Subject: steering servo for our model boats

We build radio-controlled model boats and need a micro steering servo for the rudder, for new boats and as a spare. We expect to take 200,000 a year. It should cost us no more than 2.50 euros with horn and lead.

In the hull the servo lies on its side with its output shaft level. It drops into an upright 3 mm bracket, in a slot 28 mm long and 13.5 mm deep that is open at the top, and a clamp closes over it. Two screws hold it at 34 mm centres, on the slot's middle line; our fittings need 4.3 mm holes. There is 22 mm of room behind the bracket's front face, and 40 mm from the servo's back to the top of its horn. With horn and lead it may weigh 17 g.

The pushrod is 1 mm wire and needs at least 14 mm of travel as the horn turns 45° each way. The servo must hold 0.9 kg at the pushrod for as long as the rudder is over, and give 0.294 N m at 6 V for a second or two. Unloaded it should turn 60° in 0.1 s at 6 V. The horn must go on within 2° of square to the pushrod. Our other horns, with a 25-tooth spline of 4.9 mm, must fit too.

The supply is 4.8 to 6 V and can spare 1.5 A. Pulses of 1000 to 2000 µs, every 20 ms, command the 45° each way. The receiver has 0.64 mm square pins at 2.54 mm with the supply in the middle, at least 160 mm away along the lead.

The hull is closed but damp, at -10 to 50 °C. The servo needn't survive being under water.

The designer's answer:

**Torque out of a 13.5 mm slot**

The bracket decides most of this servo. A slot 13.5 mm deep allows a case 13 mm wide. With 1 mm walls that leaves 11 mm for gears.

The pushrod sets the horn. Over 45° each way a hole at radius r travels 2r sin 45°, so 14 mm needs r of at least 9.9 mm. I take 11 mm, which gives 15.6 mm. Holding 0.9 kg there takes 0.9 × 9.81 × 0.011 = 0.097 N m, so I rate the servo at 0.1 N m lasting. At the peak, with the horn square to it, the pushrod carries 0.294 / 0.011 = 26.7 N.

A brushed N20 motor is the cheap choice: 12 mm round, 10 mm over its flats and 15 mm long. Laid across the case it is longer than the 11 mm inside. Laid lengthwise, it and its 4 mm shaft take 19 of the 25 mm inside, and it needs a right-angle gear. Standing parallel to the output it needs no such gear, and its length fits the 22 mm behind the bracket. A coreless motor would start faster, but it costs more, so that choice waits for the buyer.

The motor has 4 Ω, runs free at 27,000 rpm on 0.08 A, and gives 2.01 mN m an ampere. Blocked at 6 V it draws 6 / 4 = 1.5 A, which is all the supply can spare, so the controller holds it to 1 A. That leaves 0.92 × 2.01 = 1.85 mN m. If the train is 70% efficient, the ratio must be 0.294 / (0.00185 × 0.7) = 227.

**Five stages on three axles**

Four equal stages would need 3.9:1 each. On a 9-tooth pinion that is a 35-tooth wheel, 14 mm across at module 0.4, and it doesn't fit in 11 mm. Five stages do: 10:24, 12:46, 9:28, 9:28 and 9:23, or 227.6:1 in all. No wheel is larger than 10.5 mm.

To save length, the second and fourth gears turn on one 1.5 mm pin, 6.6 mm from the output, and the third turns loose on the output's own shaft. Only the first gear needs an axle to itself, a 0.8 mm pin set to one side.

The last mesh carries 0.294 N m at a radius of 4.74 mm, or 62 N. On a 4.8 mm face at module 0.4 that is 32 MPa before the tooth's form factor, and about 72 MPa with a factor of 0.45. Acetal, at about 65 MPa, would fail there, and in a hot hull, where it has about 48 MPa, also in the mesh before it at about 61 MPa, so the third, fourth and output gears are PBT with 30% glass, about 130 MPa, which also takes up next to no water. The first two gears see about 32 MPa and are still acetal. Hobbed metal gears would be stronger, but five of them don't suit the price. At 200,000 a year moulded gears do, and each wheel but the last comes in one piece with the next pinion. Every gate lies in a small well, so that its scar can't rub. The motor's pinion is bought in brass and pressed on a knurl.

**Bearings that come free with the mouldings**

A ball bearing under the horn would cut play, but a bore in the cover costs nothing extra. The output gear's 5.17 mm journal runs in a 5.23 mm collar. With horn, mesh and third-gear loads all adding, the collar takes about 90 N on 5.17 × 1.35 mm, or 13 MPa. The other end is a 1.5 mm shaft in a boss of the deck, with up to 60 N, or 19 MPa. What the case's warm plastic bears when rubbed must still be worked out. The shaft is hardened 420 stainless, headed from wire and ground.

The same 1.5 mm shaft turns a snap-in potentiometer under the deck. Pressed D ends leave no lost motion between output gear and sensor, which a geared sensor would have. Its 220° covers the 180° between the end stops. Those are shoulders in the cover that meet a lug on the output gear, and the controller stays 5° short of them.

**Case and wiring**

A two-piece case would need a separate plate for the axles, and one more fit in the gear centres. I use three ABS mouldings instead. The middle one has the deck in it, open to motor and sensor below and to gears above. The walls have 0.5° of draft. This makes the case 27.7 × 13.2 mm at the lower seam, still inside the slot. Four 1.4 × 22 mm screws go up from the base through everything and cut their own thread in the gear cover, so no inserts are needed.

The gear cover carries the ears, 1.6 mm thick, with the 4.3 mm holes at 34 mm. Its roof is 31.4 mm high only over the last mesh, and drops to 27.3 mm over the motor.

The horn is white PA6 with four equal arms. One spline tooth is 14.4°, too coarse for the 2° asked. But 90° is six and a quarter teeth, so changing to another arm shifts the setting by 3.6°, and the nearest is never more than 1.8° out.

A board of 12.75 × 10.6 mm sits under the potentiometer and is soldered to its legs. It has a controller and an H-bridge of four transistors. Two short wires run to the motor's tags. The 180 mm ribbon leaves through a silicone grommet that fills a notch at the lower seam and grips the lead.

**Putting it together**

The shaft is pressed into the potentiometer, and both snap under the deck. The motor, with its pinion on, is glued in from below. With motor and rotor backed by a nest, the two pins are pressed in. Gears two, one, three and four are stacked, then the output gear is pressed on with the shaft's flat toward the lead, which centres sensor and lug together. The gear cover follows. The middle case's peg engages 2.6 mm before the cover is home, and the pins only 1.75 and 1.1 mm before, so they don't have to be searched for. Then come the board with its lead, varnish on its soldered joints, the grommet, the bottom cover and the screws. The horn goes on last, with the servo powered at neutral.

For service, with the horn off, the four screws free both covers. The loose gears can be changed once the output gear is pulled off its shaft, but the board must come out before the gear is pressed back on, so that the sensor's rotor can be backed; the glued motor is not meant to be replaced.

**Against the brief**

- Bracket: met, 27.7 × 13.2 mm in 28 × 13.5, with the holes as asked.
- Room: met. With the screw heads 0.25 mm proud of the base, it takes 19.25 of the 22 mm behind the bracket's face and 38.1 of the 40 mm to the top of the horn screw.
- Mass: estimated at 16.7 g against 17, to be weighed. Going by volume, about 0.4 g of that is the price of the wide gears and the tall cover they need. The 0.3 g left has to cover the parts on the board, the motor's wires, solder, glue and varnish.
- Holding 0.9 kg: missed in a hot hull, otherwise to be tested. It takes 0.097 of the rated 0.1 N m, which rests on a train that is 70% efficient. So does the heat: 0.39² × 4 = 0.6 W may bring the can to about 84 °C in a 50 °C hull, just under where ABS softens. Hot copper has a quarter more resistance. At the same duty that leaves only 0.31 A, for about 0.075 N m, and at the full 0.39 A it makes the can about 92 °C. So the controller must measure the current, and the middle case and bottom cover need a plastic that stands more heat, such as PC.
- 0.294 N m: missed in a hot hull, otherwise to be tested. At room temperature it is just reached by calculation, with nothing to spare if the train is less than 70% efficient. At 50 °C the controller, which limits the duty and not the current, lets warm copper take only 0.9 A, for 0.26 N m. It must measure the current. The teeth count too: with the gear centres at the far end of their tolerance, a last mesh only 3.8 mm wide would reach about 107 MPa, and hot PBT has about 100. With faces in proportion the acetal gears would be over too, at up to 55 MPa against about 48. All gear faces are therefore at least a quarter wider than that, 4.8 mm at the last mesh, which gives 107 × 3.8 / 4.8 = 85 MPa and 55 / 1.25 = 44 MPa. It costs 2 mm of height. At 44 of 48 MPa the acetal stays close to its limit, and the motor under it adds heat, so the first two gears must be PBT too. All teeth must be worked out again at their real temperature, and the test must be repeated at 50 °C.
- Speed: missed from rest, as with starting and braking I estimate 0.13 s, still to be tested. Once it is turning, 27,000 / 227.6 is 119 rpm, or 0.084 s for 60° before friction in the train. I see no cheap cure, so I ask the buyer: will that do for a rudder, or is 0.1 s worth the price of a coreless motor? A sample must first show that it gets there, as 0.1 − 0.084 leaves 0.016 s for friction, starting and braking.
- Pushrod travel: met, 15.6 mm. The horn's holes are moulded at 1.1 mm, as a full-size wire might not enter 1.0 mm. This adds a little play at the pushrod.
- Horn setting: met, 1.8° at worst, not counting play. The 25-tooth, 4.9 mm spline takes the other horns.
- Plug and lead: met. About 170 of the lead's 180 mm is outside the case, against 160, and the sockets suit 0.64 mm pins at 2.54 mm, with the supply in the middle.
- Supply and pulses: to be tested. The 1 A limit and the response to the pulses both rest on how the controller is programmed.
- Damp and temperature: to be tested. The board comes varnished but for its pads, and its joints are varnished after soldering, as neither seams nor output are sealed, and spray at the collar can get in.
- Price: not costed, which must be done against the 2.50 euros before release. Moulded gears, plain bearings, the brushed motor and thread-cutting screws serve it.

Three more weaknesses stay open. There is no clutch, so a horn that is forced strips teeth. Play at the horn is estimated at 2 to 2.5°. I must ask the buyer whether the boats can live with both. And the bores and centres need precision moulding, with centres within 0.02 mm. First shots must prove that; failing it, the moulds' core pins and the journal's cavity are corrected.

Still open, and not yet in the model that follows:
- Choice of motor: the release waits for the buyer's answer on speed.
- Plastics for the heat, and a controller that measures current.

design.py (build123d, millimetres) builds the pieces and their assembly, and ends with product, the parts list, where each made piece names the folder of its shop programs. Its other words: bodies: what moves as one, the first standing still; joins: how the copies of a body hold; joints: a tree, each at 0 in the pose drawn; stops: copies that meet at the end of a range; couples: gears, screws, belts and cables; cables: drawn only; order: each copy with the way it comes from, and how far; show: about six seconds of the product at work; stands: false if it is held, hung or bolted down; mounted: what a wall, door or bench holds; part_of: the larger machine; yearly: how many are made in a year; spec: the ratings, loads, sizes and flows of such a product; drives: what moves each axis; tools: tool points with their payload; tolerances: datums, sizes and fits that matter, by piece. Part 1 of 2:

FILE: design.py
"""14 steering servo: a 17 g class hobby servo with five spur stages and a cross horn.

Servo coordinates: Z along the output shaft from the base, X along the case away from the lead,
Y across the case. The three case pieces share this datum."""
import math
from collections import namedtuple

from build123d import *


# Case
CASE_W = 13
CASE_X0, CASE_X1 = -6.8, 20.7
CASE_L, CASE_MID = CASE_X1 - CASE_X0, (CASE_X0 + CASE_X1) / 2
Z_SEAM, Z_DECK = 6, 19
CASE_R, COVER_R = 0.8, 0.5
EDGE_R, SEAM_CHAMFER = 0.2, 0.1
INSIDE_R = 0.3
DRAFT = 0.5
WALL = 1
LEAD_IN = 0.3
FIT = 0.05  # each side of a lip or pocket

# Gear cover
Z_LOW, Z_LOW_END, Z_ROOF = 27.3, 25.2, 31.4
KINK_X, STEP_X = 11.4, 7.1
ROOF_CHAMFER = 0.75
BOSS_X, BOSS_R = 6.8, 4.2
PAD_W, PAD_X, PAD_FOOT_X = 11.8, 18.7, 20
LABEL_L, LABEL_W, LABEL_DEPTH = 7, 11, 0.2
DIMPLE_X, DIMPLE_D, DIMPLE_DEPTH, PIP_D = 13.6, 1.8, 0.25, 0.8
COLLAR_D, COLLAR_H = 8.6, 0.5
EAR_SPAN, EAR_T, EAR_R = 40, 1.6, 0.8
EAR_HOLE_D, EAR_HOLE_PITCH, EAR_SLOT, EAR_SLOT_R = 4.3, 34, 2.2, 0.5
JOURNAL_D, JOURNAL_PLAY = 5.17, 0.06  # both faces of this bearing are moulded
OUTPUT_BORE = JOURNAL_D + JOURNAL_PLAY
STOP_ANGLE, STOP_W, STOP_INNER_R, STOP_GAP = 90, 2, 3.1, 0.25

# Case screws and their posts
SCREW_D, SCREW_L, SCREW_HEAD_D, SCREW_HEAD_H, SCREW_RIM_H = 1.4, 22, 2.7, 1.15, 0.65
SCREW_INSET, POST_R, COVER_POST_R = 1.7, 1.75, 1.5
SCREW_HOLE_D, PILOT_D, PILOT_DEPTH = 1.5, 1.15, 5.5
SCREWS = [(x, side * (CASE_W / 2 - SCREW_INSET)) for x in (CASE_X0 + SCREW_INSET, CASE_X1 - SCREW_INSET) for side in (-1, 1)]
RECESS_L, RECESS_W, RECESS_DEPTH, RECESS_R = 3.1, 3.4, 0.9, 1

# Middle case and bottom cover, inside
Z_FLOOR, DECK_T, SEAT_H, SEAT_W = 18.2, 1, 0.2, 0.7  # the deck lies sunk below the seam
Z_UNDER = Z_FLOOR - DECK_T
LIP_T, LIP_H = 1.1, 0.8
SIDE_LIP_X, SIDE_LIP_L, SIDE_LIP_H = 2.9, 1.6, 1.6  # between the wheels
PEG_AT, PEG_D, PEG_H, PEG_HOLE_DEPTH = (18.2, 0), 1.6, 2.6, 6.4
CASE_WALL, GUIDE_X, BASE_LIP_X = 1.1, 8, -1.2
RIB_T, PARTITION_T, MOTOR_RIB_PITCH = 1.1, 1.2, 4
GUIDE_SLACK = (Z_UNDER - Z_SEAM) * math.tan(math.radians(DRAFT))
NOTCH_W, NOTCH_H, NOTCH_TAPER = 4.6, 2.8, 5

# Gear train, from the motor on. Shift is the pinion's, and the wheel's follows from the centres; tips are diameters, backlash is in mm.
Mesh = namedtuple("Mesh", "module pinion wheel pressure_angle shift centres pinion_tip wheel_tip face backlash")
MESHES = [
    Mesh(0.2, 10, 24, 20, 0.45, 3.4, 2.56, 5.08, 1.4, 0.03),
    Mesh(0.2, 12, 46, 25, 0.35, 5.8, 2.92, 9.56, 1.0, 0.03),
    Mesh(0.35, 9, 28, 25, 0.4, 6.6, 4.06, 10.5, 1.5, 0.03),
    Mesh(0.35, 9, 28, 25, 0.4, 6.6, 4.06, 10.5, 2.4, 0.02),
    Mesh(0.4, 9, 23, 25, 0.4, 6.6, 4.62, 10.2, 4.8, 0.02),
]
TIP_CLEARANCE, ROOT_ROUND = 0.2, 0.25  # in modules
WHEEL_GAP, TOOTH_CHAMFER = 0.2, 0.15
CENTRES = [mesh.centres for mesh in MESHES]
RATIOS = [mesh.wheel / mesh.pinion for mesh in MESHES]
MIDDLE_X, MOTOR_X = CENTRES[4], 13.7
FIRST_ANGLE = math.acos((CENTRES[1] ** 2 + (MOTOR_X - MIDDLE_X) ** 2 - CENTRES[0] ** 2) / (2 * CENTRES[1] * (MOTOR_X - MIDDLE_X)))
OUTPUT_AT, MIDDLE_AT, MOTOR_AT = (0, 0), (MIDDLE_X, 0), (MOTOR_X, 0)
FIRST_AT = (MIDDLE_X + CENTRES[1] * math.cos(FIRST_ANGLE), -CENTRES[1] * math.sin(FIRST_ANGLE))
GEAR_H = {k: MESHES[k - 1].face + WHEEL_GAP + MESHES[k].face + (WHEEL_GAP if k in (2, 3) else 0) for k in (1, 2, 3, 4)}
Z_GEAR_1 = Z_GEAR_2 = Z_FLOOR + SEAT_H
Z_GEAR_3 = Z_GEAR_2 + MESHES[1].face + WHEEL_GAP
Z_GEAR_4 = Z_GEAR_2 + GEAR_H[2]
Z_OUTPUT = Z_GEAR_3 + GEAR_H[3]
END_PLAY, BORE_PLAY, PILOT_PLAY = 0.2, 0.03, 0.02
MIDDLE_PIN_D, MIDDLE_PIN_L, MIDDLE_PIN_PRESS, Z_MIDDLE_PIN = 1.5, 15, 0.02, 15.65
FIRST_PIN_D, FIRST_PIN_L, FIRST_PIN_PRESS, Z_FIRST_PIN = 0.8, 8, 0.01, Z_UNDER
PIN_BOSS_WALL, PIN_END_GAP, SHAFT_BOSS_D, CRADLE_LAND_D, CRADLE_LAND_H = 1, 0.05, 3.6, 2.2, 0.4
PINION_L, PINION_BORE = 2, 1
GATES, GATE_RIM, GEAR_WELL_DEPTH = {1: (1.3, 0.6), 2: (1.8, 0.6), 3: (-2.6, 0.7), 4: (-3, 0.9)}, 0.2, 0.3  # each gear's gate: its place on X and its diameter

# Output gear and shaft
THRUST_D = 6
LUG_W, LUG_R = 2, 5.25
SPLINE_TEETH, SPLINE_D, SPLINE_ROOT_D, SPLINE_L, Z_SPLINE_TIP = 25, 4.9, 4.4, 3, 35.3  # 25T mini servo spline
CORING_D, CORING_W, CORING_DEPTH = 4.9, 1.1, 3.5
GATE_WELL_D, GATE_WELL_DEPTH = 1.4, 0.5
SHAFT_D, SHAFT_L, SHAFT_FLAT, SHAFT_FLAT_L = 1.5, 14.5, 0.5, 4  # the flat's distance from the axis
GEAR_PRESS, ROTOR_PRESS = 0.015, 0.02  # on the shaft
Z_SHAFT = Z_OUTPUT + SHAFT_FLAT_L - SHAFT_L

# Horn and its screw
HORN_ANGLE = 360 / SPLINE_TEETH
HORN_SPAN, HORN_T, HORN_TIP_R, HORN_TAPER, HORN_ROOT_R, HORN_EDGE_R = 26.2, 1.4, 1.6, 11.5, 2, 0.3
HUB_D, RING_D, RING_H, WELL_D, WELL_DEPTH = 7.6, 7.8, 0.35, 6.4, 0.3
HORN_HOLE_D, HORN_HOLES = 1.1, (5.8, 8.4, 11)  # for a 1 mm pushrod
HORN_SCREW_D, HORN_SCREW_L, HORN_PILOT_D, HORN_PILOT_DEPTH, HORN_BORE = 2, 6, 1.6, 6.5, 2.2
FLANGE_D, FLANGE_T, DOME_D, DOME_H, DOME_RIM_H, CROSS_TURN = 5, 0.4, 4, 1.05, 0.25, 10
Z_HORN_SCREW = Z_SPLINE_TIP + HORN_T - WELL_DEPTH

# Motor, N20 size
MOTOR_D, MOTOR_FLATS, MOTOR_L, MOTOR_CAP_L, Z_MOTOR = 12, 10, 15, 2, Z_UNDER
MOTOR_BUSH_D, MOTOR_BUSH_H, MOTOR_REAR_H, MOTOR_SHAFT_D, MOTOR_SHAFT_L = 4, 1, 0.6, 1, 4
KNURL_D, POLES, POLE_GAP, COMMUTATOR_D, COMMUTATOR_L = 1.08, 3, 1, 2.4, 2
TAG_Y, TAG_L, TAG_W, TAG_T = 3.4, 1, 1.2, 0.3
Z_PINION = Z_MOTOR + MOTOR_SHAFT_L - PINION_L

# Potentiometer, 9 mm snap-in type
POT_L, POT_W, POT_H, POT_CORNER = 9.4, 8.8, 4.3, 2.2
POT_HUB_D, POT_BORE, POT_ROTOR_D, POT_ROTOR_H, POT_FLOAT = 2.8, 1.9, 5, 3.5, 0.2
HOOK_Y, HOOK_W, HOOK_T, HOOK_BARB, HOOK_H, HOOK_GAP, HOOK_PLAY, HOOK_SLOT = 4.4, 2.6, 0.6, 0.4, 0.9, 0.8, 0.1, 1.5
LEG_X, LEG_PITCH, LEG_D, LEG_PAST = -4.2, 1.8, 0.5, 0.8

# Board
BOARD_X0, BOARD_X1, BOARD_W, BOARD_T, Z_BOARD = -5.55, 7.2, 10.6, 0.8, 9.5
BOARD_NOTCH_R = POST_R + 0.2
LEG_HOLE_D, WIRE_HOLE_D = 0.7, 0.6
LEG_HOLES = [(LEG_X, k * LEG_PITCH) for k in (1, 0, -1)]
LEAD_HOLES = [(-1.8, k * 1.8) for k in (1, 0, -1)]  # ground, supply, pulse
MOTOR_HOLES = [(5.6, k * TAG_Y) for k in (1, -1)]

# Lead, grommet and plug
CORE_D = 1
MOTOR_WIRE_D = 0.7
Z_LEAD = Z_SEAM - NOTCH_H / 2
GROMMET_RIM, GROMMET_FLANGE_T, GROMMET_SQUEEZE, LEAD_SQUEEZE = 0.6, 0.8, 0.15, 0.15
TAIL_L, TAIL_W, TAIL_H, TAIL_TAPER, TAIL_RIBS, TAIL_RIB_PITCH, TAIL_RIB_T, TAIL_RIB_H = 5, 4.8, 3, 3, 3, 1.4, 0.7, 0.3
PLUG_L, PLUG_W, PLUG_T, PLUG_PITCH, PLUG_KEY = 14, 7.9, 2.6, 2.54, 0.6  # JR servo plug for 0.64 square pins
CONTACT_L, CONTACT_W, CONTACT_PIN, PLUG_NOSE = 11, 1.6, 0.64, 1
AXIS_HEIGHT = 13.4

BOTTOM = (Align.CENTER, Align.CENTER, Align.MIN)
TOP = (Align.CENTER, Align.CENTER, Align.MAX)
FROM_X = (Align.MIN, Align.CENTER)


def level(z):
    return Plane.XY.offset(z)


def lean(z):
    """How far the drafted walls stand inside their size at the deck."""
    return (z - Z_DECK if z >= Z_SEAM else 2 * Z_SEAM - z - Z_DECK) * math.tan(math.radians(DRAFT))


def case_plan(z, radius, inset=0):
    """The outline of the case at height z."""
    inset += lean(z)
    with BuildSketch() as plan:
        with Locations((CASE_MID, 0)):
            RectangleRounded(CASE_L - 2 * inset, CASE_W - 2 * inset, radius - lean(z))
    return plan.sketch


def room(mouth_z, end_z, wall=CASE_WALL, post_r=POST_R):
    """The drafted room inside the walls, open at mouth_z, between four screw posts that fill the corners."""
    inside, depth = case_plan(mouth_z, COVER_R, wall), abs(end_z - mouth_z)
    radii = (post_r, post_r + depth * math.tan(math.radians(DRAFT)))
    with BuildPart() as hollow:
        extrude(level(mouth_z) * inside, end_z - mouth_z, taper=DRAFT)
        fillet(hollow.edges().group_by(Axis.Z)[-1 if end_z > mouth_z else 0], INSIDE_R)
        with Locations(*[(x, y, min(mouth_z, end_z)) for x, y in SCREWS]):
            Cone(*(radii if end_z > mouth_z else radii[::-1]), depth, align=BOTTOM, mode=Mode.SUBTRACT)
    return hollow.part


def flatted(d, flats):
    """A round with two flats that face along Y."""
    with BuildSketch() as plan:
        Circle(d / 2)
        Rectangle(d + 1, flats, mode=Mode.INTERSECT)
    return plan.sketch


def shaft_section(press=0):
    """The output shaft's end, with its one flat toward -X, or a seat that is tighter by press."""
    with BuildSketch() as plan:
        Circle((SHAFT_D - press) / 2)
        with Locations((press / 2 - SHAFT_FLAT, 0)):
            Rectangle(SHAFT_D, SHAFT_D, align=FROM_X, mode=Mode.INTERSECT)
    return plan.sketch


def motor_pocket(mouth_z, end_z):
    """The room round the motor's can. It trims the two posts beside it, whose screw holes open into it as channels."""
    depth = abs(end_z - mouth_z)
    slack = depth * math.tan(math.radians(DRAFT))
    radii = (MOTOR_D / 2 + FIT + slack, MOTOR_D / 2 + FIT)
    with BuildPart() as pocket:
        with Locations((*MOTOR_AT, min(mouth_z, end_z))):
            Cone(*(radii if end_z > mouth_z else radii[::-1]), depth, align=BOTTOM)
            Box(MOTOR_D, MOTOR_FLATS + WALL / 2, depth, align=(Align.MIN, Align.CENTER, Align.MIN), mode=Mode.INTERSECT)
        for x, y in SCREWS[2:]:
            with BuildSketch(level(mouth_z)):
                SlotCenterPoint(((x + MOTOR_X) / 2, y / 2), (x, y), SCREW_HOLE_D + FIT + 2 * slack)
            extrude(amount=end_z - mouth_z, taper=DRAFT)
    return pocket.part


def notch_plan(grow=0):
    """The lead's notch seen along X, about its middle."""
    with BuildSketch() as plan:
        Trapezoid(NOTCH_W + 2 * grow, NOTCH_H + 2 * grow, 90 - NOTCH_TAPER, rotation=180)
    return plan.sketch


def polar(radius, angle):
    return (radius * math.cos(angle), radius * math.sin(angle))


def involute(angle):
    return math.tan(angle) - angle


def involute_teeth(mesh, count, shift, tip_d, mate_tip_d):
    """A spur gear's outline, with a tooth on +X."""
    module, alpha = mesh.module, math.radians(mesh.pressure_angle)
    base, root, tip = module * count / 2 * math.cos(alpha), mesh.centres - mate_tip_d / 2 - TIP_CLEARANCE * module, tip_d / 2
    at_base = (math.pi / 2 + 2 * shift * math.tan(alpha) - mesh.backlash / module / 2) / count + involute(alpha)

    def half(radius):
        return at_base - involute(math.acos(min(base / radius, 1)))

    foot = root + ROOT_ROUND * module
    radii = [foot + (tip - foot) * k / 4 for k in range(5)]
    step = 2 * math.pi / count
    with BuildLine() as tooth:
        Spline([polar(r, -half(r)) for r in radii])
        ThreePointArc(polar(tip, -half(tip)), (tip, 0), polar(tip, half(tip)))
        Spline([polar(r, half(r)) for r in reversed(radii)])
        ThreePointArc(polar(foot, half(foot)), polar(root, step / 2), polar(foot, step - half(foot)))
    with BuildSketch() as gear:
        make_face([edge.rotate(Axis.Z, 360 * k / count) for k in range(count) for edge in tooth.edges()])
    return gear.sketch


def pinion_teeth(mesh):
    return involute_teeth(mesh, mesh.pinion, mesh.shift, mesh.pinion_tip, mesh.wheel_tip)


def wheel_teeth(mesh):
    alpha, teeth = math.radians(mesh.pressure_angle), mesh.pinion + mesh.wheel
    working = math.acos(mesh.module * teeth / 2 * math.cos(alpha) / mesh.centres)
    shifts = (involute(working) - involute(alpha)) * teeth / (2 * math.tan(alpha))
    return involute_teeth(mesh, mesh.wheel, shifts - mesh.shift, mesh.wheel_tip, mesh.pinion_tip)


def serration(grow=0):
    """The output spline's outline."""
    step = 2 * math.pi / SPLINE_TEETH
    corners = ((-0.4, SPLINE_ROOT_D), (-0.1, SPLINE_D), (0.1, SPLINE_D), (0.4, SPLINE_ROOT_D))
    with BuildSketch() as spline:
        Polygon(*[polar(d / 2 + grow, (k + part) * step) for k in range(SPLINE_TEETH) for part, d in corners], align=None)
    return spline.sketch


def mouth(d, size=LEAD_IN, up=True):
    """The cone that cuts a lead-in at a hole's mouth, which lies on z = 0 and opens up or down."""
    with BuildPart() as cone:
        if up:
            Cone(d / 2, d / 2 + size, size, align=TOP)
        else:
            Cone(d / 2 + size, d / 2, size, align=BOTTOM)
    return cone.part


def edge_break(d, size, up=True):
    """The ring that chamfers the ends of teeth with tips of diameter d, which lie on z = 0 and face up or down."""
    fall = -2 * size if up else 2 * size
    with BuildPart() as ring:
        with BuildSketch(Plane.XZ):
            Polygon((d / 2 - size, 0), (d / 2 + size, fall), (d / 2 + size, 0), align=None)
        revolve(axis=Axis.Z)
    return ring.part


def cross_recess(span, width, depth):
    """A cross recess, sunk from z = 0."""
    with BuildPart() as recess:
        for plane in (Plane.XZ, Plane.YZ):
            with BuildSketch(plane):
                Polygon((-span / 2, 0), (-width * 0.7, -depth), (width * 0.7, -depth), (span / 2, 0), align=None)
            extrude(amount=width / 2, both=True)
        with BuildSketch():
            RegularPolygon(span / 3.2, 4, rotation=0)
        extrude(amount=-depth * 0.8, taper=18)
    return recess.part


def make_gear_cover():
    ceiling, low_ceiling = Z_ROOF - WALL, Z_LOW - LABEL_DEPTH - WALL
    rim, upper, inside = case_plan(Z_DECK, COVER_R), case_plan(Z_LOW, COVER_R), room(Z_DECK, ceiling, WALL, COVER_POST_R)
    with BuildPart() as cover:
        extrude(level(Z_DECK) * rim, Z_LOW - Z_DECK, taper=DRAFT)
        # Tall roof over the last mesh, with the half-round boss over the middle pin
        with BuildSketch(level(Z_LOW)):
            add(upper)
            with Locations((STEP_X, 0)):
                Rectangle(CASE_L, 2 * CASE_W, align=FROM_X, mode=Mode.SUBTRACT)
            with Locations((BOSS_X, 0)):
                Circle(BOSS_R)
        extrude(amount=Z_ROOF - Z_LOW, taper=DRAFT)
        with BuildPart(mode=Mode.INTERSECT):
            with Locations((CASE_MID, 0, Z_DECK)):
                Box(2 * CASE_L, 2 * CASE_W, Z_ROOF - ROOF_CHAMFER - Z_DECK, align=BOTTOM)
            with BuildSketch(level(Z_ROOF - ROOF_CHAMFER)):
                with Locations((CASE_X0 + lean(Z_ROOF - ROOF_CHAMFER), 0)):
                    Rectangle(STEP_X - CASE_X0 - 2 * lean(Z_ROOF - ROOF_CHAMFER) + lean(Z_LOW), CASE_W - 2 * lean(Z_ROOF - ROOF_CHAMFER), align=FROM_X)
            extrude(amount=ROOF_CHAMFER, taper=45)
            with Locations((BOSS_X, 0, Z_ROOF - ROOF_CHAMFER)):
                radius = BOSS_R - lean(Z_ROOF - ROOF_CHAMFER) + lean(Z_LOW)
                Cone(radius, radius - ROOF_CHAMFER, ROOF_CHAMFER, align=BOTTOM)
        fillet(cover.edges().group_by(Axis.Z)[-1], 2 * EDGE_R)
        # Sloping shoulders, and the level pad between them
        with BuildSketch(Plane.XZ):
            Polygon((KINK_X, Z_LOW), (CASE_X1, Z_LOW_END), (CASE_X1, Z_LOW), align=None)
        extrude(amount=CASE_W, both=True, mode=Mode.SUBTRACT)
        lower_roof = [e for e in cover.edges() if e.center().X > STEP_X + FIT and Z_LOW_END - FIT < e.bounding_box().min.Z and e.bounding_box().max.Z < Z_LOW + FIT]
        fillet([e for e in lower_roof if abs(e.center().Y) > PAD_W / 2 or e.center().X > PAD_FOOT_X], EDGE_R)
        fillet([e for e in cover.edges() if abs(e.center().X - STEP_X) < FIT and abs(e.center().Y) > PAD_W / 2 and e.center().Z > Z_LOW + FIT], EDGE_R)
        with BuildPart() as pad:
            with BuildSketch(Plane.XZ) as side_view:
                foot = (PAD_FOOT_X + (PAD_FOOT_X - PAD_X) / 4, Z_LOW_END - (Z_LOW - Z_LOW_END) / 4)
                Polygon((KINK_X - WALL, Z_LOW), (KINK_X - WALL, foot[1]), foot, (PAD_X, Z_LOW), align=None)
                fillet(side_view.vertices().sort_by_distance((PAD_X, Z_LOW, 0))[0], 2 * EDGE_R)
            extrude(amount=PAD_W / 2, both=True)
            fillet([e for e in pad.edges() if abs(e.center().Y) > WALL and e.center().Z > Z_LOW_END and e.center().X > KINK_X], EDGE_R)
        # Ears
        with BuildPart() as ears:
            with BuildSketch(level(Z_DECK)):
                with Locations((CASE_MID, 0)):
                    RectangleRounded(EAR_SPAN, CASE_W, EAR_R)
            extrude(amount=EAR_T, taper=DRAFT)
            fillet(ears.edges().group_by(Axis.Z)[-1], EDGE_R)
            with BuildSketch(level(Z_DECK)) as keyholes:
                for side in (-1, 1):
                    with Locations((CASE_MID + side * EAR_HOLE_PITCH / 2, 0)):
                        Circle(EAR_HOLE_D / 2)
                        Rectangle(EAR_HOLE_D, EAR_SLOT, align=(Align.MIN if side > 0 else Align.MAX, Align.CENTER))
                fillet([v for v in keyholes.vertices() if abs(v.Y) > FIT and abs(v.X - CASE_MID) < EAR_SPAN / 2], EAR_SLOT_R)
            extrude(amount=EAR_T, mode=Mode.SUBTRACT)
        # Label recess, ringed dimple and collar
        with BuildSketch(level(Z_LOW)):
            with Locations((KINK_X, 0)):
                RectangleRounded(LABEL_L, LABEL_W, EDGE_R, align=FROM_X)
        extrude(amount=-LABEL_DEPTH, mode=Mode.SUBTRACT)
        with Locations((DIMPLE_X, 0, Z_LOW - LABEL_DEPTH - DIMPLE_DEPTH)):
            Cone(DIMPLE_D / 2 - DIMPLE_DEPTH, DIMPLE_D / 2, DIMPLE_DEPTH, align=BOTTOM, mode=Mode.SUBTRACT)
            Cone(PIP_D / 2, PIP_D / 2 - DIMPLE_DEPTH / 2, DIMPLE_DEPTH, align=BOTTOM)
        with Locations((0, 0, Z_ROOF)):
            Cylinder(COLLAR_D / 2, COLLAR_H, align=BOTTOM)
        fillet(cover.edges().group_by(Axis.Z)[-1], EDGE_R)
        # Gear room, one wall inside the roofs
        with BuildPart(mode=Mode.SUBTRACT):
            add(inside)
            with BuildPart(mode=Mode.INTERSECT):
                with BuildSketch(Plane.XZ):
                    Polygon((CASE_X0, Z_DECK), (CASE_X1, Z_DECK), (CASE_X1, Z_LOW_END - WALL), (KINK_X, low_ceiling), (STEP_X - WALL, low_ceiling), (STEP_X - WALL, ceiling), (CASE_X0, ceiling), align=None)
                extrude(amount=CASE_W, both=True)
                with BuildSketch(Plane.XZ):
                    Polygon((KINK_X, Z_DECK), (PAD_FOOT_X - WALL, Z_DECK), (PAD_FOOT_X - WALL, Z_LOW_END - WALL / 2), (PAD_X - WALL / 2, low_ceiling), (KINK_X, low_ceiling), align=None)
                extrude(amount=PAD_W / 2 - WALL, both=True)
                with BuildSketch(level(low_ceiling)):
                    with Locations((BOSS_X, 0)):
                        Circle(BOSS_R - WALL)
                extrude(amount=ceiling - low_ceiling, taper=DRAFT)
            # Boss on the end wall for the case's peg
            with BuildSketch(level(ceiling)):
                with Locations((CASE_X1, 0)):
                    SlotCenterPoint((0, 0), (PEG_AT[0] - CASE_X1, 0), PEG_D + 2 * LIP_T)
            extrude(amount=Z_DECK - ceiling, taper=DRAFT, mode=Mode.SUBTRACT)
        with Locations((*PEG_AT, Z_DECK)):
            Cylinder((PEG_D + BORE_PLAY) / 2, PEG_HOLE_DEPTH, align=BOTTOM, mode=Mode.SUBTRACT)
            add(mouth(PEG_D + BORE_PLAY, up=False), mode=Mode.SUBTRACT)
        # Seats of the two pins; the first runs on down as a half cradle that keeps gear 1 in place
        middle_seat, first_seat = Z_GEAR_4 + GEAR_H[4] + END_PLAY, Z_GEAR_4 + MESHES[3].face + END_PLAY + WHEEL_GAP
        with Locations((*MIDDLE_AT, middle_seat)):
            Cylinder(MIDDLE_PIN_D / 2 + PIN_BOSS_WALL, ceiling - middle_seat, align=BOTTOM)
        # The middle seat's end is cut back from the teeth of the output gear
        with Locations((*OUTPUT_AT, middle_seat)):
            Cylinder(MESHES[4].wheel_tip / 2 + WHEEL_GAP, WHEEL_GAP, align=BOTTOM, mode=Mode.SUBTRACT)
        with Locations((*FIRST_AT, first_seat)):
            Cylinder(FIRST_PIN_D / 2 + LEAD_IN + PIN_BOSS_WALL, low_ceiling - first_seat, align=BOTTOM)
        with BuildSketch(level(first_seat)):
            with Locations(Location((*FIRST_AT, 0), -math.degrees(FIRST_ANGLE))):
                Circle(FIRST_PIN_D / 2 + LEAD_IN + PIN_BOSS_WALL)
                Rectangle(CASE_W, CASE_W, align=FROM_X, mode=Mode.INTERSECT)
                Circle(FIRST_PIN_D / 2 + LEAD_IN, mode=Mode.SUBTRACT)
        extrude(amount=Z_GEAR_1 + GEAR_H[1] + END_PLAY + CRADLE_LAND_H - first_seat)
        with BuildSketch(level(Z_GEAR_1 + GEAR_H[1] + END_PLAY)):
            with Locations(Location((*FIRST_AT, 0), -math.degrees(FIRST_ANGLE))):
                Circle(CRADLE_LAND_D / 2)
                Rectangle(CASE_W, CASE_W, align=FROM_X, mode=Mode.INTERSECT)
                Circle(FIRST_PIN_D / 2 + LEAD_IN, mode=Mode.SUBTRACT)
        extrude(amount=CRADLE_LAND_H)
        for at, d, seat, top in ((MIDDLE_AT, MIDDLE_PIN_D, middle_seat, Z_MIDDLE_PIN + MIDDLE_PIN_L), (FIRST_AT, FIRST_PIN_D, first_seat, Z_FIRST_PIN + FIRST_PIN_L)):
            with Locations((*at, seat)):
                Cylinder(d / 2, top + PIN_END_GAP - seat, align=BOTTOM, mode=Mode.SUBTRACT)
                add(mouth(d, up=False), mode=Mode.SUBTRACT)
        # Stop shoulders for the lug of the output gear
        with BuildSketch(level(ceiling)):
            for side in (-1, 1):
                with Locations(Rot(0, 0, 180 - side * STOP_ANGLE) * Pos((STOP_INNER_R + CASE_W / 2 - WALL / 2) / 2, -side * (LUG_W + STOP_W) / 2)):
                    Rectangle(CASE_W / 2 - WALL / 2 - STOP_INNER_R, STOP_W)
        extrude(amount=Z_OUTPUT + MESHES[4].face + STOP_GAP - ceiling)
        # Output bearing and screw pilots
        with Locations((0, 0, ceiling)):
            Cylinder(OUTPUT_BORE / 2, WALL + COLLAR_H, align=BOTTOM, mode=Mode.SUBTRACT)
            add(mouth(OUTPUT_BORE, LEAD_IN / 2, up=False), mode=Mode.SUBTRACT)
        for x, y in SCREWS:
            top = ceiling - ROOF_CHAMFER if x < STEP_X else Z_DECK + PILOT_DEPTH
            with Locations((x, y, Z_DECK)):
                Cone(PILOT_D / 2, PILOT_D / 2 - lean(top), top - Z_DECK, align=BOTTOM, mode=Mode.SUBTRACT)
                add(mouth(PILOT_D - FIT, up=False), mode=Mode.SUBTRACT)
    return cover.part


def make_middle_case():
    board_top, partition_x = Z_BOARD + BOARD_T, MOTOR_X - MOTOR_D / 2 - FIT - PARTITION_T / 2
    outline, inside, tray = case_plan(Z_SEAM, CASE_R), room(Z_SEAM, Z_UNDER), room(Z_DECK, Z_FLOOR)
    inner = CASE_W / 2 - WALL - BORE_PLAY / 2
    gear_2_room, gear_3_room = (mesh.wheel_tip / 2 + WHEEL_GAP for mesh in MESHES[1:3])
    with BuildPart() as case:
        extrude(level(Z_SEAM) * outline, Z_DECK - Z_SEAM, taper=DRAFT)
        chamfer(case.edges().group_by(Axis.Z)[0], SEAM_CHAMFER)
        add([inside, motor_pocket(Z_SEAM, Z_UNDER), tray], mode=Mode.SUBTRACT)
        # Partition and end rib, on which the board sits, ribs for the motor's flats, and two guide ribs that run to the seam
        ribs = [(partition_x, 0, PARTITION_T, CASE_W - WALL, board_top), (CASE_X0 + CASE_WALL, 0, WALL + RIB_T / 2, RIB_T, board_top)]
        ribs += [(MOTOR_X + k * MOTOR_RIB_PITCH / 2, side * (MOTOR_FLATS + WALL + 2 * FIT) / 2, RIB_T, WALL, board_top) for k in (-1, 1) for side in (-1, 1)]
        for x, y, length, width, z in ribs:
            with BuildSketch(level(Z_UNDER)):
                with Locations((x, y)):
                    Rectangle(length, width)
            extrude(amount=z - Z_UNDER, taper=DRAFT)
        with BuildSketch(level(Z_UNDER)):
            with Locations(*[(GUIDE_X, side * (CASE_W / 2 - CASE_WALL - RIB_T / 4)) for side in (-1, 1)]):
                Rectangle(RIB_T + 2 * GUIDE_SLACK, 1.5 * RIB_T)
        extrude(amount=Z_SEAM - Z_UNDER, taper=DRAFT)
        # Seats of the pins: the middle one runs on down beside the motor, and the first ends on the motor's face
        with BuildSketch(level(Z_UNDER)):
            with Locations(MIDDLE_AT):
                Circle(MIDDLE_PIN_D / 2 + PIN_BOSS_WALL)
            with Locations((partition_x, 0)):
                Rectangle(CASE_W, CASE_W, align=FROM_X, mode=Mode.SUBTRACT)
        extrude(amount=Z_MIDDLE_PIN - WALL - Z_UNDER)
        # Lands on which gears 1 and 2 rest; the first is cut back from the teeth of gear 2
        with BuildSketch(level(Z_FLOOR)):
            with Locations(FIRST_AT):
                Circle(FIRST_PIN_D / 2 + SEAT_W)
            with Locations(MIDDLE_AT):
                Circle(gear_2_room, mode=Mode.SUBTRACT)
                Circle(MIDDLE_PIN_D / 2 + SEAT_W)
        extrude(amount=SEAT_H)
        for at, d, press, z in ((MIDDLE_AT, MIDDLE_PIN_D, MIDDLE_PIN_PRESS, Z_MIDDLE_PIN), (FIRST_AT, FIRST_PIN_D, FIRST_PIN_PRESS, Z_FIRST_PIN)):
            with Locations((*at, Z_GEAR_1)):
                Cylinder((d - press) / 2, Z_GEAR_1 - z, align=TOP, mode=Mode.SUBTRACT)
                add(mouth(d - press, d / 5), mode=Mode.SUBTRACT)
        # Lower bearing of the output shaft, on which gear 3 rests, and the pilot bore for the motor's bush
        with BuildSketch(level(Z_FLOOR)):
            Circle(SHAFT_BOSS_D / 2)
            with Locations(MIDDLE_AT):
                Circle(gear_2_room, mode=Mode.SUBTRACT)
        extrude(amount=Z_GEAR_3 - Z_FLOOR)
        for at, d in ((OUTPUT_AT, SHAFT_D + BORE_PLAY), (MOTOR_AT, MOTOR_BUSH_D + PILOT_PLAY)):
            with Locations((*at, Z_UNDER)):
                Cylinder(d / 2, Z_GEAR_3 - Z_UNDER, align=BOTTOM, mode=Mode.SUBTRACT)
                add(mouth(d, up=False), mode=Mode.SUBTRACT)
        # Slots in which the potentiometer's hooks have room to bend
        with BuildSketch(level(Z_UNDER)):
            with GridLocations(0, 2 * (HOOK_Y + FIT) - HOOK_SLOT, 1, 2):
                Rectangle(HOOK_W + 2 * FIT, HOOK_SLOT)
        extrude(amount=DECK_T, mode=Mode.SUBTRACT)
        # Two lips and a peg, which locate the gear cover before it reaches the pins
        with BuildSketch(level(Z_FLOOR)):
            with Locations(*[(SIDE_LIP_X, side * (inner - LIP_T / 2)) for side in (-1, 1)]):
                Rectangle(SIDE_LIP_L, LIP_T, align=FROM_X)
            Circle(gear_3_room, mode=Mode.SUBTRACT)
            with Locations(MIDDLE_AT):
                Circle(gear_2_room, mode=Mode.SUBTRACT)
        extrude(amount=Z_DECK + SIDE_LIP_H - Z_FLOOR)
        chamfer([e for e in case.edges().group_by(Axis.Z)[-1] if abs(e.center().Y) > inner - FIT], LEAD_IN)
        with Locations((*PEG_AT, Z_FLOOR)):
            Cylinder(PEG_D / 2, Z_DECK + PEG_H - Z_FLOOR, align=BOTTOM)
        chamfer(case.edges().group_by(Axis.Z)[-1], LEAD_IN)
        with Locations(*[(x, y, Z_SEAM) for x, y in SCREWS]):
            Cone(SCREW_HOLE_D / 2 - lean(Z_SEAM), SCREW_HOLE_D / 2, Z_DECK - Z_SEAM, align=BOTTOM, mode=Mode.SUBTRACT)
    return case.part


def make_bottom_cover():
    outline, inside, pocket = case_plan(Z_SEAM, CASE_R), room(Z_SEAM, WALL), motor_pocket(Z_SEAM, RECESS_DEPTH + WALL)
    lip_y = CASE_W / 2 - CASE_WALL - lean(Z_SEAM) - FIT
    lip_xs = (BASE_LIP_X, GUIDE_X - FIT - RIB_T)
    corners = [(CASE_MID + sx * CASE_L / 2, sy * CASE_W / 2) for sx in (-1, 1) for sy in (-1, 1)]
    with BuildPart() as cover:
        extrude(level(Z_SEAM) * outline, -Z_SEAM, taper=DRAFT)
        fillet(cover.edges().group_by(Axis.Z)[0], EDGE_R)
        chamfer(cover.edges().group_by(Axis.Z)[-1], SEAM_CHAMFER)
        # Room, stepped over the screw recesses
        with BuildPart(mode=Mode.SUBTRACT):
            add(inside)
            with BuildSketch():
                with Locations(*corners):
                    RectangleRounded(2 * (RECESS_L + WALL), 2 * (RECESS_W + WALL), RECESS_R + WALL)
            extrude(amount=RECESS_DEPTH + WALL, mode=Mode.SUBTRACT)
            add(pocket)
        # Wall ribs that rise as lips inside the middle case, against its guide ribs
        with BuildSketch(level(WALL)):
            with Locations(*[(x, side * (lip_y - RIB_T / 4)) for x in lip_xs for side in (-1, 1)]):
                Rectangle(RIB_T + 2 * FIT, 1.5 * RIB_T + 2 * FIT)
        extrude(amount=Z_SEAM - WALL, taper=DRAFT)
        with Locations(*[(x, side * (lip_y - RIB_T / 2), Z_SEAM) for x in lip_xs for side in (-1, 1)]):
            Box(RIB_T, RIB_T, LIP_H, align=BOTTOM)
        chamfer(cover.edges().group_by(Axis.Z)[-1], LEAD_IN)
        # Pad behind the motor
        with Locations((*MOTOR_AT, WALL)):
            Cylinder(MOTOR_BUSH_D / 2, Z_MOTOR - MOTOR_L - MOTOR_REAR_H - END_PLAY - WALL, align=BOTTOM)
        # Corner recesses, screw holes and the notch for the grommet
        with BuildSketch():
            with Locations(*corners):
                RectangleRounded(2 * RECESS_L, 2 * RECESS_W, RECESS_R)
        extrude(amount=RECESS_DEPTH, mode=Mode.SUBTRACT)
        with Locations(*SCREWS):
            Cone(SCREW_HOLE_D / 2, SCREW_HOLE_D / 2 + lean(0) - lean(Z_SEAM), Z_SEAM, align=BOTTOM, mode=Mode.SUBTRACT)
        extrude(Plane.YZ.offset(CASE_X0) * Pos(0, Z_LEAD) * notch_plan(), 1.5 * WALL, both=True, mode=Mode.SUBTRACT)
    return cover.part


def compound_gear(number, shaft_d, wheel_on_top=False):
    """A wheel and the next mesh's pinion in one piece, turning freely on steel."""
    face, height = MESHES[number - 1].face, GEAR_H[number]
    wheel, pinion = wheel_teeth(MESHES[number - 1]), pinion_teeth(MESHES[number])
    with BuildPart() as gear:
        extrude(level(height - face if wheel_on_top else 0) * wheel, face, dir=(0, 0, 1))
        extrude(level(0 if wheel_on_top else face) * pinion, height - face, dir=(0, 0, 1))
        with Locations((0, 0, 0 if wheel_on_top else height)):
            add(edge_break(MESHES[number].pinion_tip, TOOTH_CHAMFER, up=not wheel_on_top), mode=Mode.SUBTRACT)
        Cylinder((shaft_d + BORE_PLAY) / 2, height, align=BOTTOM, mode=Mode.SUBTRACT)
        add(mouth(shaft_d + BORE_PLAY, up=False), mode=Mode.SUBTRACT)
        # Well in the wheel's free face, which keeps the gate's scar clear of what passes
        gate_x, gate_d = GATES[number]
        with Locations((gate_x, 0, height - GEAR_WELL_DEPTH if wheel_on_top else 0)):
            Cylinder(gate_d / 2 + GATE_RIM, GEAR_WELL_DEPTH, align=BOTTOM, mode=Mode.SUBTRACT)
    return gear.part


def make_gear_1():
    return compound_gear(1, FIRST_PIN_D, wheel_on_top=True)


def make_gear_2():
    return compound_gear(2, MIDDLE_PIN_D)


def make_gear_3():
    return compound_gear(3, SHAFT_D)


def make_gear_4():
    return compound_gear(4, MIDDLE_PIN_D)


def make_output_gear():
    face, shoulder, tip = MESHES[4].face, Z_ROOF - WALL - END_PLAY - Z_OUTPUT, Z_SPLINE_TIP - Z_OUTPUT
    wheel, spline, key = wheel_teeth(MESHES[4]), serration(), shaft_section(GEAR_PRESS)
    with BuildPart() as gear:
        extrude(wheel, face, dir=(0, 0, 1))
        # Thrust shoulder, journal and spline
        with BuildSketch(Plane.XZ):
            neck = tip - SPLINE_L
            Polygon((0, face), (THRUST_D / 2, face), (THRUST_D / 2, shoulder), (JOURNAL_D / 2, shoulder), (JOURNAL_D / 2, neck - LEAD_IN - END_PLAY / 2),
                    (SPLINE_D / 2 + FIT / 2, neck - END_PLAY / 2), (0, neck - END_PLAY / 2), align=None)
        revolve(axis=Axis.Z)
        extrude(level(neck - END_PLAY / 2) * spline, SPLINE_L + END_PLAY / 2, dir=(0, 0, 1))
        with Locations((0, 0, tip)):
            add(edge_break(SPLINE_D, LEAD_IN), mode=Mode.SUBTRACT)
        # Stop lug, which stands on teeth that never come into mesh
        with BuildSketch():
            Circle(LUG_R)
            Rectangle(LUG_R + 1, LUG_W, align=(Align.MAX, Align.CENTER), mode=Mode.INTERSECT)
        extrude(amount=shoulder)
        # Cored pockets between hub and rim
        with BuildSketch():
            with BuildLine(mode=Mode.PRIVATE) as middle:
                CenterArc((0, 0), CORING_D / 2, -10, 20)
            with PolarLocations(0, 4, start_angle=45):
                SlotArc(middle.line.edge(), CORING_W)
        extrude(amount=CORING_DEPTH, mode=Mode.SUBTRACT)
        # Well for the gate's scar, on the spoke opposite the lug
        with Locations((CORING_D / 2, 0)):
            Cylinder(GATE_WELL_D / 2, GATE_WELL_DEPTH, align=BOTTOM, mode=Mode.SUBTRACT)
        # Keyed seat for the shaft, and the horn screw's pilot
        extrude(key, SHAFT_FLAT_L, dir=(0, 0, 1), mode=Mode.SUBTRACT)
        add(mouth(2 * SHAFT_FLAT - FIT, SHAFT_D / 2 - SHAFT_FLAT + LEAD_IN, up=False), mode=Mode.SUBTRACT)
        with Locations((0, 0, tip)):
            Cylinder(HORN_PILOT_D / 2, HORN_PILOT_DEPTH, align=TOP, mode=Mode.SUBTRACT)
            add(mouth(HORN_PILOT_D), mode=Mode.SUBTRACT)
    return gear.part


def make_output_shaft():
    """Both ends are alike: one is pressed into the potentiometer's rotor and one into the output gear, which the flats clock to each other."""
    with BuildPart() as shaft:
        Cylinder(SHAFT_D / 2, SHAFT_L, align=BOTTOM)
        chamfer(shaft.edges().filter_by(GeomType.CIRCLE), LEAD_IN)
        with Locations((-SHAFT_FLAT, 0, 0), (-SHAFT_FLAT, 0, SHAFT_L - SHAFT_FLAT_L)):
            Box(SHAFT_D, SHAFT_D, SHAFT_FLAT_L, align=(Align.MAX, Align.CENTER, Align.MIN), mode=Mode.SUBTRACT)
    return shaft.part


def make_pinion():
    teeth = pinion_teeth(MESHES[0])
    with BuildPart() as pinion:
        extrude(teeth, PINION_L, dir=(0, 0, 1))
        with Locations((0, 0, PINION_L)):
            add(edge_break(MESHES[0].pinion_tip, TOOTH_CHAMFER), mode=Mode.SUBTRACT)
        Cylinder(PINION_BORE / 2, PINION_L, align=BOTTOM, mode=Mode.SUBTRACT)
    return pinion.part


def make_horn():
    """The origin lies where the spline's tip bears, level with the underside of the arms."""
    reach, taper, socket = HORN_SPAN / 2 - HORN_TIP_R, math.radians(HORN_TAPER), serration(0.01)
    flank = (reach + HORN_TIP_R * math.sin(taper), HORN_TIP_R * math.cos(taper))
    root = flank[1] + flank[0] * math.tan(taper)
    with BuildSketch() as arm:
        with BuildLine():
            Polyline(flank, (0, root), (0, -root), (flank[0], -flank[1]))
            ThreePointArc((flank[0], -flank[1]), (HORN_SPAN / 2, 0), flank)
        make_face()
    with BuildPart() as horn:
        with BuildSketch() as cross:
            with PolarLocations(0, 4):
                add(arm.sketch)
            fillet(cross.vertices().sort_by_distance((0, 0, 0))[:4], HORN_ROOT_R)
        extrude(amount=HORN_T)
        fillet(horn.edges().group_by(Axis.Z)[-1], HORN_EDGE_R)
        # Hub, and the ring round the screw's well
        Cylinder(HUB_D / 2, SPLINE_L, align=TOP)
        chamfer(horn.edges().group_by(Axis.Z)[0], EDGE_R)
        with Locations((0, 0, HORN_T)):
            Cylinder(RING_D / 2, RING_H, align=BOTTOM)
        with Locations((0, 0, HORN_T - WELL_DEPTH)):
            Cone(FLANGE_D / 2 + EDGE_R, WELL_D / 2, WELL_DEPTH + RING_H, align=BOTTOM, mode=Mode.SUBTRACT)
        fillet(horn.edges().group_by(Axis.Z)[-1], HORN_EDGE_R)
        # Spline socket, screw hole and pushrod holes
        extrude(socket, SPLINE_L, dir=(0, 0, -1), mode=Mode.SUBTRACT)
        with Locations((0, 0, -SPLINE_L)):
            add(mouth(SPLINE_ROOT_D - LEAD_IN / 2, 1.5 * LEAD_IN, up=False), mode=Mode.SUBTRACT)
        with BuildSketch():
            Circle(HORN_BORE / 2)
            for radius in HORN_HOLES:
                with PolarLocations(radius, 4):
                    Circle(HORN_HOLE_D / 2)
        extrude(amount=HORN_T, mode=Mode.SUBTRACT)
    return horn.part


def lead_slot(grow=0):
    """The grommet's slot, which is narrower than the ribbon and grips it."""
    with BuildSketch() as slot:
        SlotOverall(3 * CORE_D - LEAD_SQUEEZE + 2 * grow, CORE_D - LEAD_SQUEEZE + 2 * grow)
    return slot.sketch


def make_cable_grommet():
    """The lead runs along X; the origin is in the outer face of the case."""
    wall, slot, funnel = CASE_WALL + FIT, lead_slot(), lead_slot(LEAD_IN)
    with BuildPart() as grommet:
        extrude(Plane.YZ * notch_plan(GROMMET_SQUEEZE), wall, dir=(1, 0, 0))
        for x in (wall, -GROMMET_FLANGE_T):
            with BuildSketch(Plane.YZ.offset(x)):
                RectangleRounded(NOTCH_W + 2 * GROMMET_RIM, NOTCH_H + 2 * GROMMET_RIM, GROMMET_RIM)
            extrude(amount=GROMMET_FLANGE_T)
        # Tapered tail with ribs
        with BuildSketch(Plane.YZ.offset(-GROMMET_FLANGE_T)):
            RectangleRounded(TAIL_W, TAIL_H, TAIL_H / 3)
        extrude(amount=-TAIL_L, taper=TAIL_TAPER)
        for along in (TAIL_RIB_PITCH * (k + 1) for k in range(TAIL_RIBS)):
            grow = TAIL_RIB_H - along * math.tan(math.radians(TAIL_TAPER))
            with BuildSketch(Plane.YZ.offset(-GROMMET_FLANGE_T - along)):
                RectangleRounded(TAIL_W + 2 * grow, TAIL_H + 2 * grow, TAIL_H / 3 + grow)
            extrude(amount=TAIL_RIB_T)
        # Slot, with a funnel at the tail where the lead goes in
        extrude(Plane.YZ * slot, 2 * TAIL_L, both=True, mode=Mode.SUBTRACT)
        tail_x = -GROMMET_FLANGE_T - TAIL_L
        loft([Plane.YZ.offset(tail_x) * funnel, Plane.YZ.offset(tail_x + 2 * LEAD_IN) * slot], mode=Mode.SUBTRACT)
    return grommet.part


def make_control_board():
    with BuildPart() as board:
        with BuildSketch():
            with Locations((BOARD_X0, 0)):
                Rectangle(BOARD_X1 - BOARD_X0, BOARD_W, align=FROM_X)
            with Locations(*SCREWS[:2]):
                Circle(BOARD_NOTCH_R, mode=Mode.SUBTRACT)
            with Locations(*LEG_HOLES):
                Circle(LEG_HOLE_D / 2, mode=Mode.SUBTRACT)
            with Locations(*LEAD_HOLES, *MOTOR_HOLES):
                Circle(WIRE_HOLE_D / 2, mode=Mode.SUBTRACT)
        extrude(amount=BOARD_T)
    return board.part


def make_motor_stator():
    """The origin is in the front face."""
    can = flatted(MOTOR_D, MOTOR_FLATS)
    with BuildPart() as stator:
        extrude(can, MOTOR_L, dir=(0, 0, -1))
        fillet(stator.edges().group_by(Axis.Z)[-1], 2 * EDGE_R)
        Cylinder(MOTOR_BUSH_D / 2, MOTOR_BUSH_H, align=BOTTOM)
        with Locations((0, 0, -MOTOR_L)):
            Cylinder(MOTOR_BUSH_D / 2, MOTOR_REAR_H, align=TOP)
            with GridLocations(0, 2 * TAG_Y, 1, 2):
                Box(TAG_W, TAG_T, TAG_L, align=TOP)
        # Room of the armature between the magnets, and the two bushes
        with Locations((0, 0, -WALL)):
            Cylinder(MOTOR_FLATS / 2 - WALL, MOTOR_L - MOTOR_CAP_L - WALL, align=TOP, mode=Mode.SUBTRACT)
        with Locations((0, 0, MOTOR_BUSH_H)):
            Cylinder((MOTOR_SHAFT_D + BORE_PLAY) / 2, MOTOR_L + MOTOR_BUSH_H, align=TOP, mode=Mode.SUBTRACT)
    return stator.part


def make_motor_rotor():
    with BuildPart() as rotor:
        with Locations((0, 0, MOTOR_SHAFT_L)):
            Cylinder(MOTOR_SHAFT_D / 2, MOTOR_SHAFT_L + MOTOR_L - END_PLAY, align=TOP)
            Cylinder(KNURL_D / 2, PINION_L, align=TOP)  # a straight knurl, drawn plain over its crests
        chamfer(rotor.edges().group_by(Axis.Z)[-1], LEAD_IN / 2)
        # Three-pole armature and commutator
        radius, length = MOTOR_FLATS / 2 - WALL - END_PLAY, MOTOR_L - MOTOR_CAP_L - WALL - END_PLAY
        with BuildSketch(level(-WALL - END_PLAY / 2)):
            Circle(radius)
            with PolarLocations(radius, POLES):
                Rectangle(radius, POLE_GAP, mode=Mode.SUBTRACT)
        extrude(amount=COMMUTATOR_L - length)
        with Locations((0, 0, -WALL - END_PLAY / 2)):
            Cylinder(COMMUTATOR_D / 2, length, align=TOP)
    return rotor.part


def make_potentiometer_body():
    """The origin is in the face that bears on the deck."""
    catch = DECK_T + HOOK_PLAY
    with BuildPart() as pot:
        with BuildSketch() as outline:
            Rectangle(POT_L, POT_W)
            chamfer(outline.vertices(), POT_CORNER)
        extrude(amount=-POT_H)
        # Two snap hooks
        with GridLocations(0, 2 * HOOK_Y, 1, 2):
            Box(HOOK_W + 2 * HOOK_GAP, 2 * (HOOK_T + HOOK_GAP), POT_H - WALL / 2, align=TOP, mode=Mode.SUBTRACT)
        with BuildSketch(Plane.YZ):
            Polygon((HOOK_Y - HOOK_T, -POT_H), (HOOK_Y, -POT_H), (HOOK_Y, catch), (HOOK_Y + FIT + HOOK_BARB, catch), (HOOK_Y - FIT, catch + HOOK_H), (HOOK_Y - HOOK_T, catch + HOOK_H), align=None)
            mirror(about=Plane.YZ)
        extrude(amount=HOOK_W / 2, both=True)
        with Locations(*[(x, y, -POT_H) for x, y in LEG_HOLES]):
            Cylinder(LEG_D / 2, Z_UNDER - POT_H - Z_BOARD + LEG_PAST, align=TOP)
        chamfer(pot.edges().group_by(Axis.Z)[0], LEAD_IN / 2)
        # The shaft's way, and the room in which the rotor floats
        with Locations((0, 0, -POT_H)):
            Cylinder(POT_BORE / 2, POT_H, align=BOTTOM, mode=Mode.SUBTRACT)
            Cylinder(POT_HUB_D / 2 + FIT, WALL, align=BOTTOM, mode=Mode.SUBTRACT)
        with Locations((0, 0, WALL / 2 - POT_H)):
            Cylinder(POT_ROTOR_D / 2 + FIT, POT_ROTOR_H - WALL / 2 + POT_FLOAT, align=BOTTOM, mode=Mode.SUBTRACT)
    return pot.part

def make_potentiometer_rotor():
    key = shaft_section(ROTOR_PRESS)
    with BuildPart() as rotor:
        Cylinder(POT_HUB_D / 2, POT_ROTOR_H, align=BOTTOM)
        with Locations((0, 0, POT_ROTOR_H)):
            Cylinder(POT_ROTOR_D / 2, POT_ROTOR_H - WALL / 2 - POT_FLOAT, align=TOP)
            add(mouth(2 * SHAFT_FLAT - FIT, SHAFT_D / 2 - SHAFT_FLAT + LEAD_IN), mode=Mode.SUBTRACT)
        # Socket, whose floor stops the shaft
        extrude(level(Z_SHAFT - Z_UNDER + POT_H) * key, POT_ROTOR_H, dir=(0, 0, 1), mode=Mode.SUBTRACT)
    return rotor.part


def dowel(d, length):
    with BuildPart() as pin:
        Cylinder(d / 2, length, align=BOTTOM)
        chamfer(pin.edges().filter_by(GeomType.CIRCLE), d / 10)
    return pin.part


def make_middle_pin():
    return dowel(MIDDLE_PIN_D, MIDDLE_PIN_L)


def make_first_pin():
    return dowel(FIRST_PIN_D, FIRST_PIN_L)


def tapping_screw(d, length, head_d, head_h, rim_h, flange_d=0, flange_t=0, point=0.8):
    """A pan head screw for plastics with a cross recess, and with a flange if one is given; its point's length is in diameters."""
    top, recess = flange_t + head_h, cross_recess(0.64 * head_d, 0.16 * head_d, 0.9 * head_h)
    with BuildPart() as screw:
        with BuildSketch(Plane.XZ):
            with BuildLine():
                Polyline((0, top), (0, -length), ((1 - point) * d / 2, -length), (d / 2, point * d - length), (d / 2, 0), (head_d / 2, 0), (head_d / 2, flange_t + rim_h))
                TangentArc((head_d / 2, flange_t + rim_h), (0.3 * head_d, top), tangent=(-0.4, 1))
                Line((0.3 * head_d, top), (0, top))
            make_face()
        revolve(axis=Axis.Z)
        if flange_d:
            Cylinder(flange_d / 2, flange_t, align=BOTTOM)
            fillet(screw.edges().filter_by(GeomType.CIRCLE).sort_by(SortBy.RADIUS)[-2:].sort_by(Axis.Z)[-1], EDGE_R)
        with Locations((0, 0, top)):
            add(recess, mode=Mode.SUBTRACT)
    return screw.part


def make_case_screw():
    return tapping_screw(SCREW_D, SCREW_L, SCREW_HEAD_D, SCREW_HEAD_H, SCREW_RIM_H)


def make_horn_screw():
    return tapping_screw(HORN_SCREW_D, HORN_SCREW_L, DOME_D, DOME_H, DOME_RIM_H, FLANGE_D, FLANGE_T, point=0.3)


def make_plug_housing():
    """The lead enters at x = 0; two bevels key it in the receiver."""
    with BuildPart() as plug:
        Box(PLUG_L, PLUG_W, PLUG_T, align=(Align.MIN, Align.CENTER, Align.CENTER))
        chamfer(plug.edges().filter_by(Axis.X).group_by(Axis.Z)[0], PLUG_KEY)
        with BuildSketch(Plane.YZ):
            with GridLocations(PLUG_PITCH, 0, 3, 1):
                Rectangle(CONTACT_W, CONTACT_W)
        extrude(amount=PLUG_L - PLUG_NOSE, mode=Mode.SUBTRACT)
        with BuildSketch(Plane.YZ):
            with GridLocations(PLUG_PITCH, 0, 3, 1):
                Rectangle(1.5 * CONTACT_PIN, 1.5 * CONTACT_PIN)
        extrude(amount=PLUG_L, mode=Mode.SUBTRACT)
        # Latch windows
        with Locations((PLUG_L * 0.6, 0, 0)):
            with GridLocations(0, PLUG_PITCH, 1, 3):
                Box(PLUG_PITCH, CONTACT_W, PLUG_T, align=BOTTOM, mode=Mode.SUBTRACT)
    return plug.part


def make_plug_contact():
    with BuildPart() as contact:
        Box(CONTACT_L, CONTACT_W, CONTACT_W, align=(Align.MIN, Align.CENTER, Align.CENTER))
        with BuildSketch(Plane.YZ.offset(CONTACT_L)):
            Rectangle(CONTACT_PIN, CONTACT_PIN)
        extrude(amount=-CONTACT_L / 2, mode=Mode.SUBTRACT)
        with Locations((PLUG_L * 0.6 - (PLUG_L - PLUG_NOSE - CONTACT_L), 0, CONTACT_W / 2)):
            Box(PLUG_PITCH, CONTACT_W / 2, LEAD_IN, align=BOTTOM)
    return contact.part


SERVO = Location((0, 0, AXIS_HEIGHT), (90, 0, 0))
SHAFTS = [MOTOR_AT, FIRST_AT, MIDDLE_AT, OUTPUT_AT, MIDDLE_AT, OUTPUT_AT]


def place(at, z, turn=0):
    return SERVO * Location((*at, z), (0, 0, turn))


def point(x, y, z):
    return [x, -z, y + AXIS_HEIGHT]


def way(x, y, z):
    return [x, -z, y]


def tooth_phases():
    """The turn of each gear, from the pinion on, that puts its teeth into the gaps of the next."""
    turns = [0]
    for mesh in reversed(range(len(MESHES))):
        (px, py), (wx, wy), (_, pinion, wheel, *_) = SHAFTS[mesh], SHAFTS[mesh + 1], MESHES[mesh]
        line = math.degrees(math.atan2(py - wy, px - wx))
        turns.insert(0, (line + 180 - (180 - wheel * (line - turns[0])) / pinion) % (360 / pinion))
    return turns


TURNS = tooth_phases()

GROMMET_X = CASE_X0 + lean(Z_SEAM)
LEAD_RUN = [(-28, -1.2, 5.5), (-41, -2.9, 6.3), (-54, -5.5, 6.8)]
BOW_X, BOW_R, BOW_Z = -88, 18, 25
PLUG_AT = (-47, PLUG_T / 2 - AXIS_HEIGHT, BOW_Z + BOW_R)
PLUG = Location(point(*PLUG_AT))


def lead_core(k):
    """The way of one core from its hole in the board to its contact: k is 1 for ground, 0 for supply and -1 for the pulse."""
    hole_x, hole_y = LEAD_HOLES[1 - k]
    y, inside = k * CORE_D, GROMMET_X + CASE_WALL + GROMMET_FLANGE_T
    floor, bow = CORE_D / 2 - AXIS_HEIGHT, BOW_R + k * CORE_D
    stations = [((hole_x, hole_y, Z_BOARD), (0, 0, -1)), ((inside, y, Z_LEAD), (-1, 0, 0)), ((GROMMET_X - GROMMET_FLANGE_T - TAIL_L, y, Z_LEAD), (-1, 0, 0))]
    run = [stations[-1][0], *[(x, sag + y, z) for x, sag, z in LEAD_RUN], (BOW_X, floor, BOW_Z - bow)]
    stations += [(here, tuple((Vector(after) - Vector(before)).normalized())) for before, here, after in zip(run, run[1:], run[2:])]
    stations += [(run[-1], (-1, 0, 0)), ((BOW_X - bow, floor, BOW_Z), (0, 0, 1)), ((BOW_X, floor, BOW_Z + bow), (1, 0, 0)), ((PLUG_AT[0] - PLUG_L, floor, BOW_Z + bow), (1, 0, 0))]
    stations += [((PLUG_AT[0] + x, PLUG_AT[1], PLUG_AT[2] + k * PLUG_PITCH), (1, 0, 0)) for x in (0, PLUG_L - PLUG_NOSE - CONTACT_L)]
    return [["case", point(*at), way(*heading)] for at, heading in stations]


def motor_wire(side):
    """From the board down past the motor and under it to a tag."""
    x, y = MOTOR_HOLES[side < 0]
    z, bend = Z_MOTOR - MOTOR_L - TAG_L / 2 - FIT, 3.5 * MOTOR_WIRE_D
    stations = [((x, y, Z_BOARD), (0, 0, -1)), ((x, y, z + bend), (0, 0, -1)), ((x + bend, y, z), (1, 0, 0)), ((MOTOR_X - TAG_W / 2, side * TAG_Y, z), (1, 0, 0))]
    return [["case", point(*at), way(*heading)] for at, heading in stations]


if __name__ == "__main__":
    case_screw, plug_contact = make_case_screw(), make_plug_contact()
    assembly = Compound(children=[
        SERVO * make_middle_case(),  # Middle case-1
        SERVO * make_gear_cover(),  # Gear cover-1
        SERVO * make_bottom_cover(),  # Bottom cover-1
        *[SERVO * Location((x, y, RECESS_DEPTH), (180, 0, 0)) * case_screw for x, y in SCREWS],  # Case screw
        place(MOTOR_AT, Z_MOTOR) * make_motor_stator(),  # Motor stator-1
        place(MOTOR_AT, Z_MOTOR) * make_motor_rotor(),  # Motor rotor-1
        place(MOTOR_AT, Z_PINION, TURNS[0]) * make_pinion(),  # Pinion-1
        place(FIRST_AT, Z_FIRST_PIN) * make_first_pin(),  # First pin-1
        place(MIDDLE_AT, Z_MIDDLE_PIN) * make_middle_pin(),  # Middle pin-1
        place(FIRST_AT, Z_GEAR_1, TURNS[1]) * make_gear_1(),  # First gear-1
        place(MIDDLE_AT, Z_GEAR_2, TURNS[2]) * make_gear_2(),  # Second gear-1
        place(OUTPUT_AT, Z_GEAR_3, TURNS[3]) * make_gear_3(),  # Third gear-1
        place(MIDDLE_AT, Z_GEAR_4, TURNS[4]) * make_gear_4(),  # Fourth gear-1
        place(OUTPUT_AT, Z_OUTPUT) * make_output_gear(),  # Output gear-1
        place(OUTPUT_AT, Z_SHAFT) * make_output_shaft(),  # Output shaft-1
        place(OUTPUT_AT, Z_SPLINE_TIP, HORN_ANGLE) * make_horn(),  # Horn-1
        place(OUTPUT_AT, Z_HORN_SCREW, CROSS_TURN) * make_horn_screw(),  # Horn screw-1
        place(OUTPUT_AT, Z_UNDER) * make_potentiometer_body(),  # Potentiometer body-1
        place(OUTPUT_AT, Z_UNDER - POT_H) * make_potentiometer_rotor(),  # Potentiometer rotor-1
        place(OUTPUT_AT, Z_BOARD) * make_control_board(),  # Control board-1
        place((GROMMET_X, 0), Z_LEAD) * make_cable_grommet(),  # Cable grommet-1
        PLUG * make_plug_housing(),  # Plug housing-1
        *[PLUG * Pos(PLUG_L - PLUG_NOSE - CONTACT_L, k * PLUG_PITCH, 0) * plug_contact for k in (-1, 0, 1)],  # Plug contact
    ])

MOTOR_VOLTS, MOTOR_OHMS, MOTOR_RPM, FREE_AMPS = 6, 4, 27000, 0.08
MOTOR_CONSTANT = (MOTOR_VOLTS - FREE_AMPS * MOTOR_OHMS) / (MOTOR_RPM * math.pi / 30)  # N m an ampere
MOTOR_AMPS = MOTOR_VOLTS / MOTOR_OHMS
MOTOR = f"brushed DC motor N20, {MOTOR_VOLTS} V {MOTOR_AMPS} A, {MOTOR_RPM} rpm, stall {1000 * MOTOR_CONSTANT * (MOTOR_AMPS - FREE_AMPS):.1f} mNm, knurled shaft"
POTENTIOMETER_ANGLE = 220
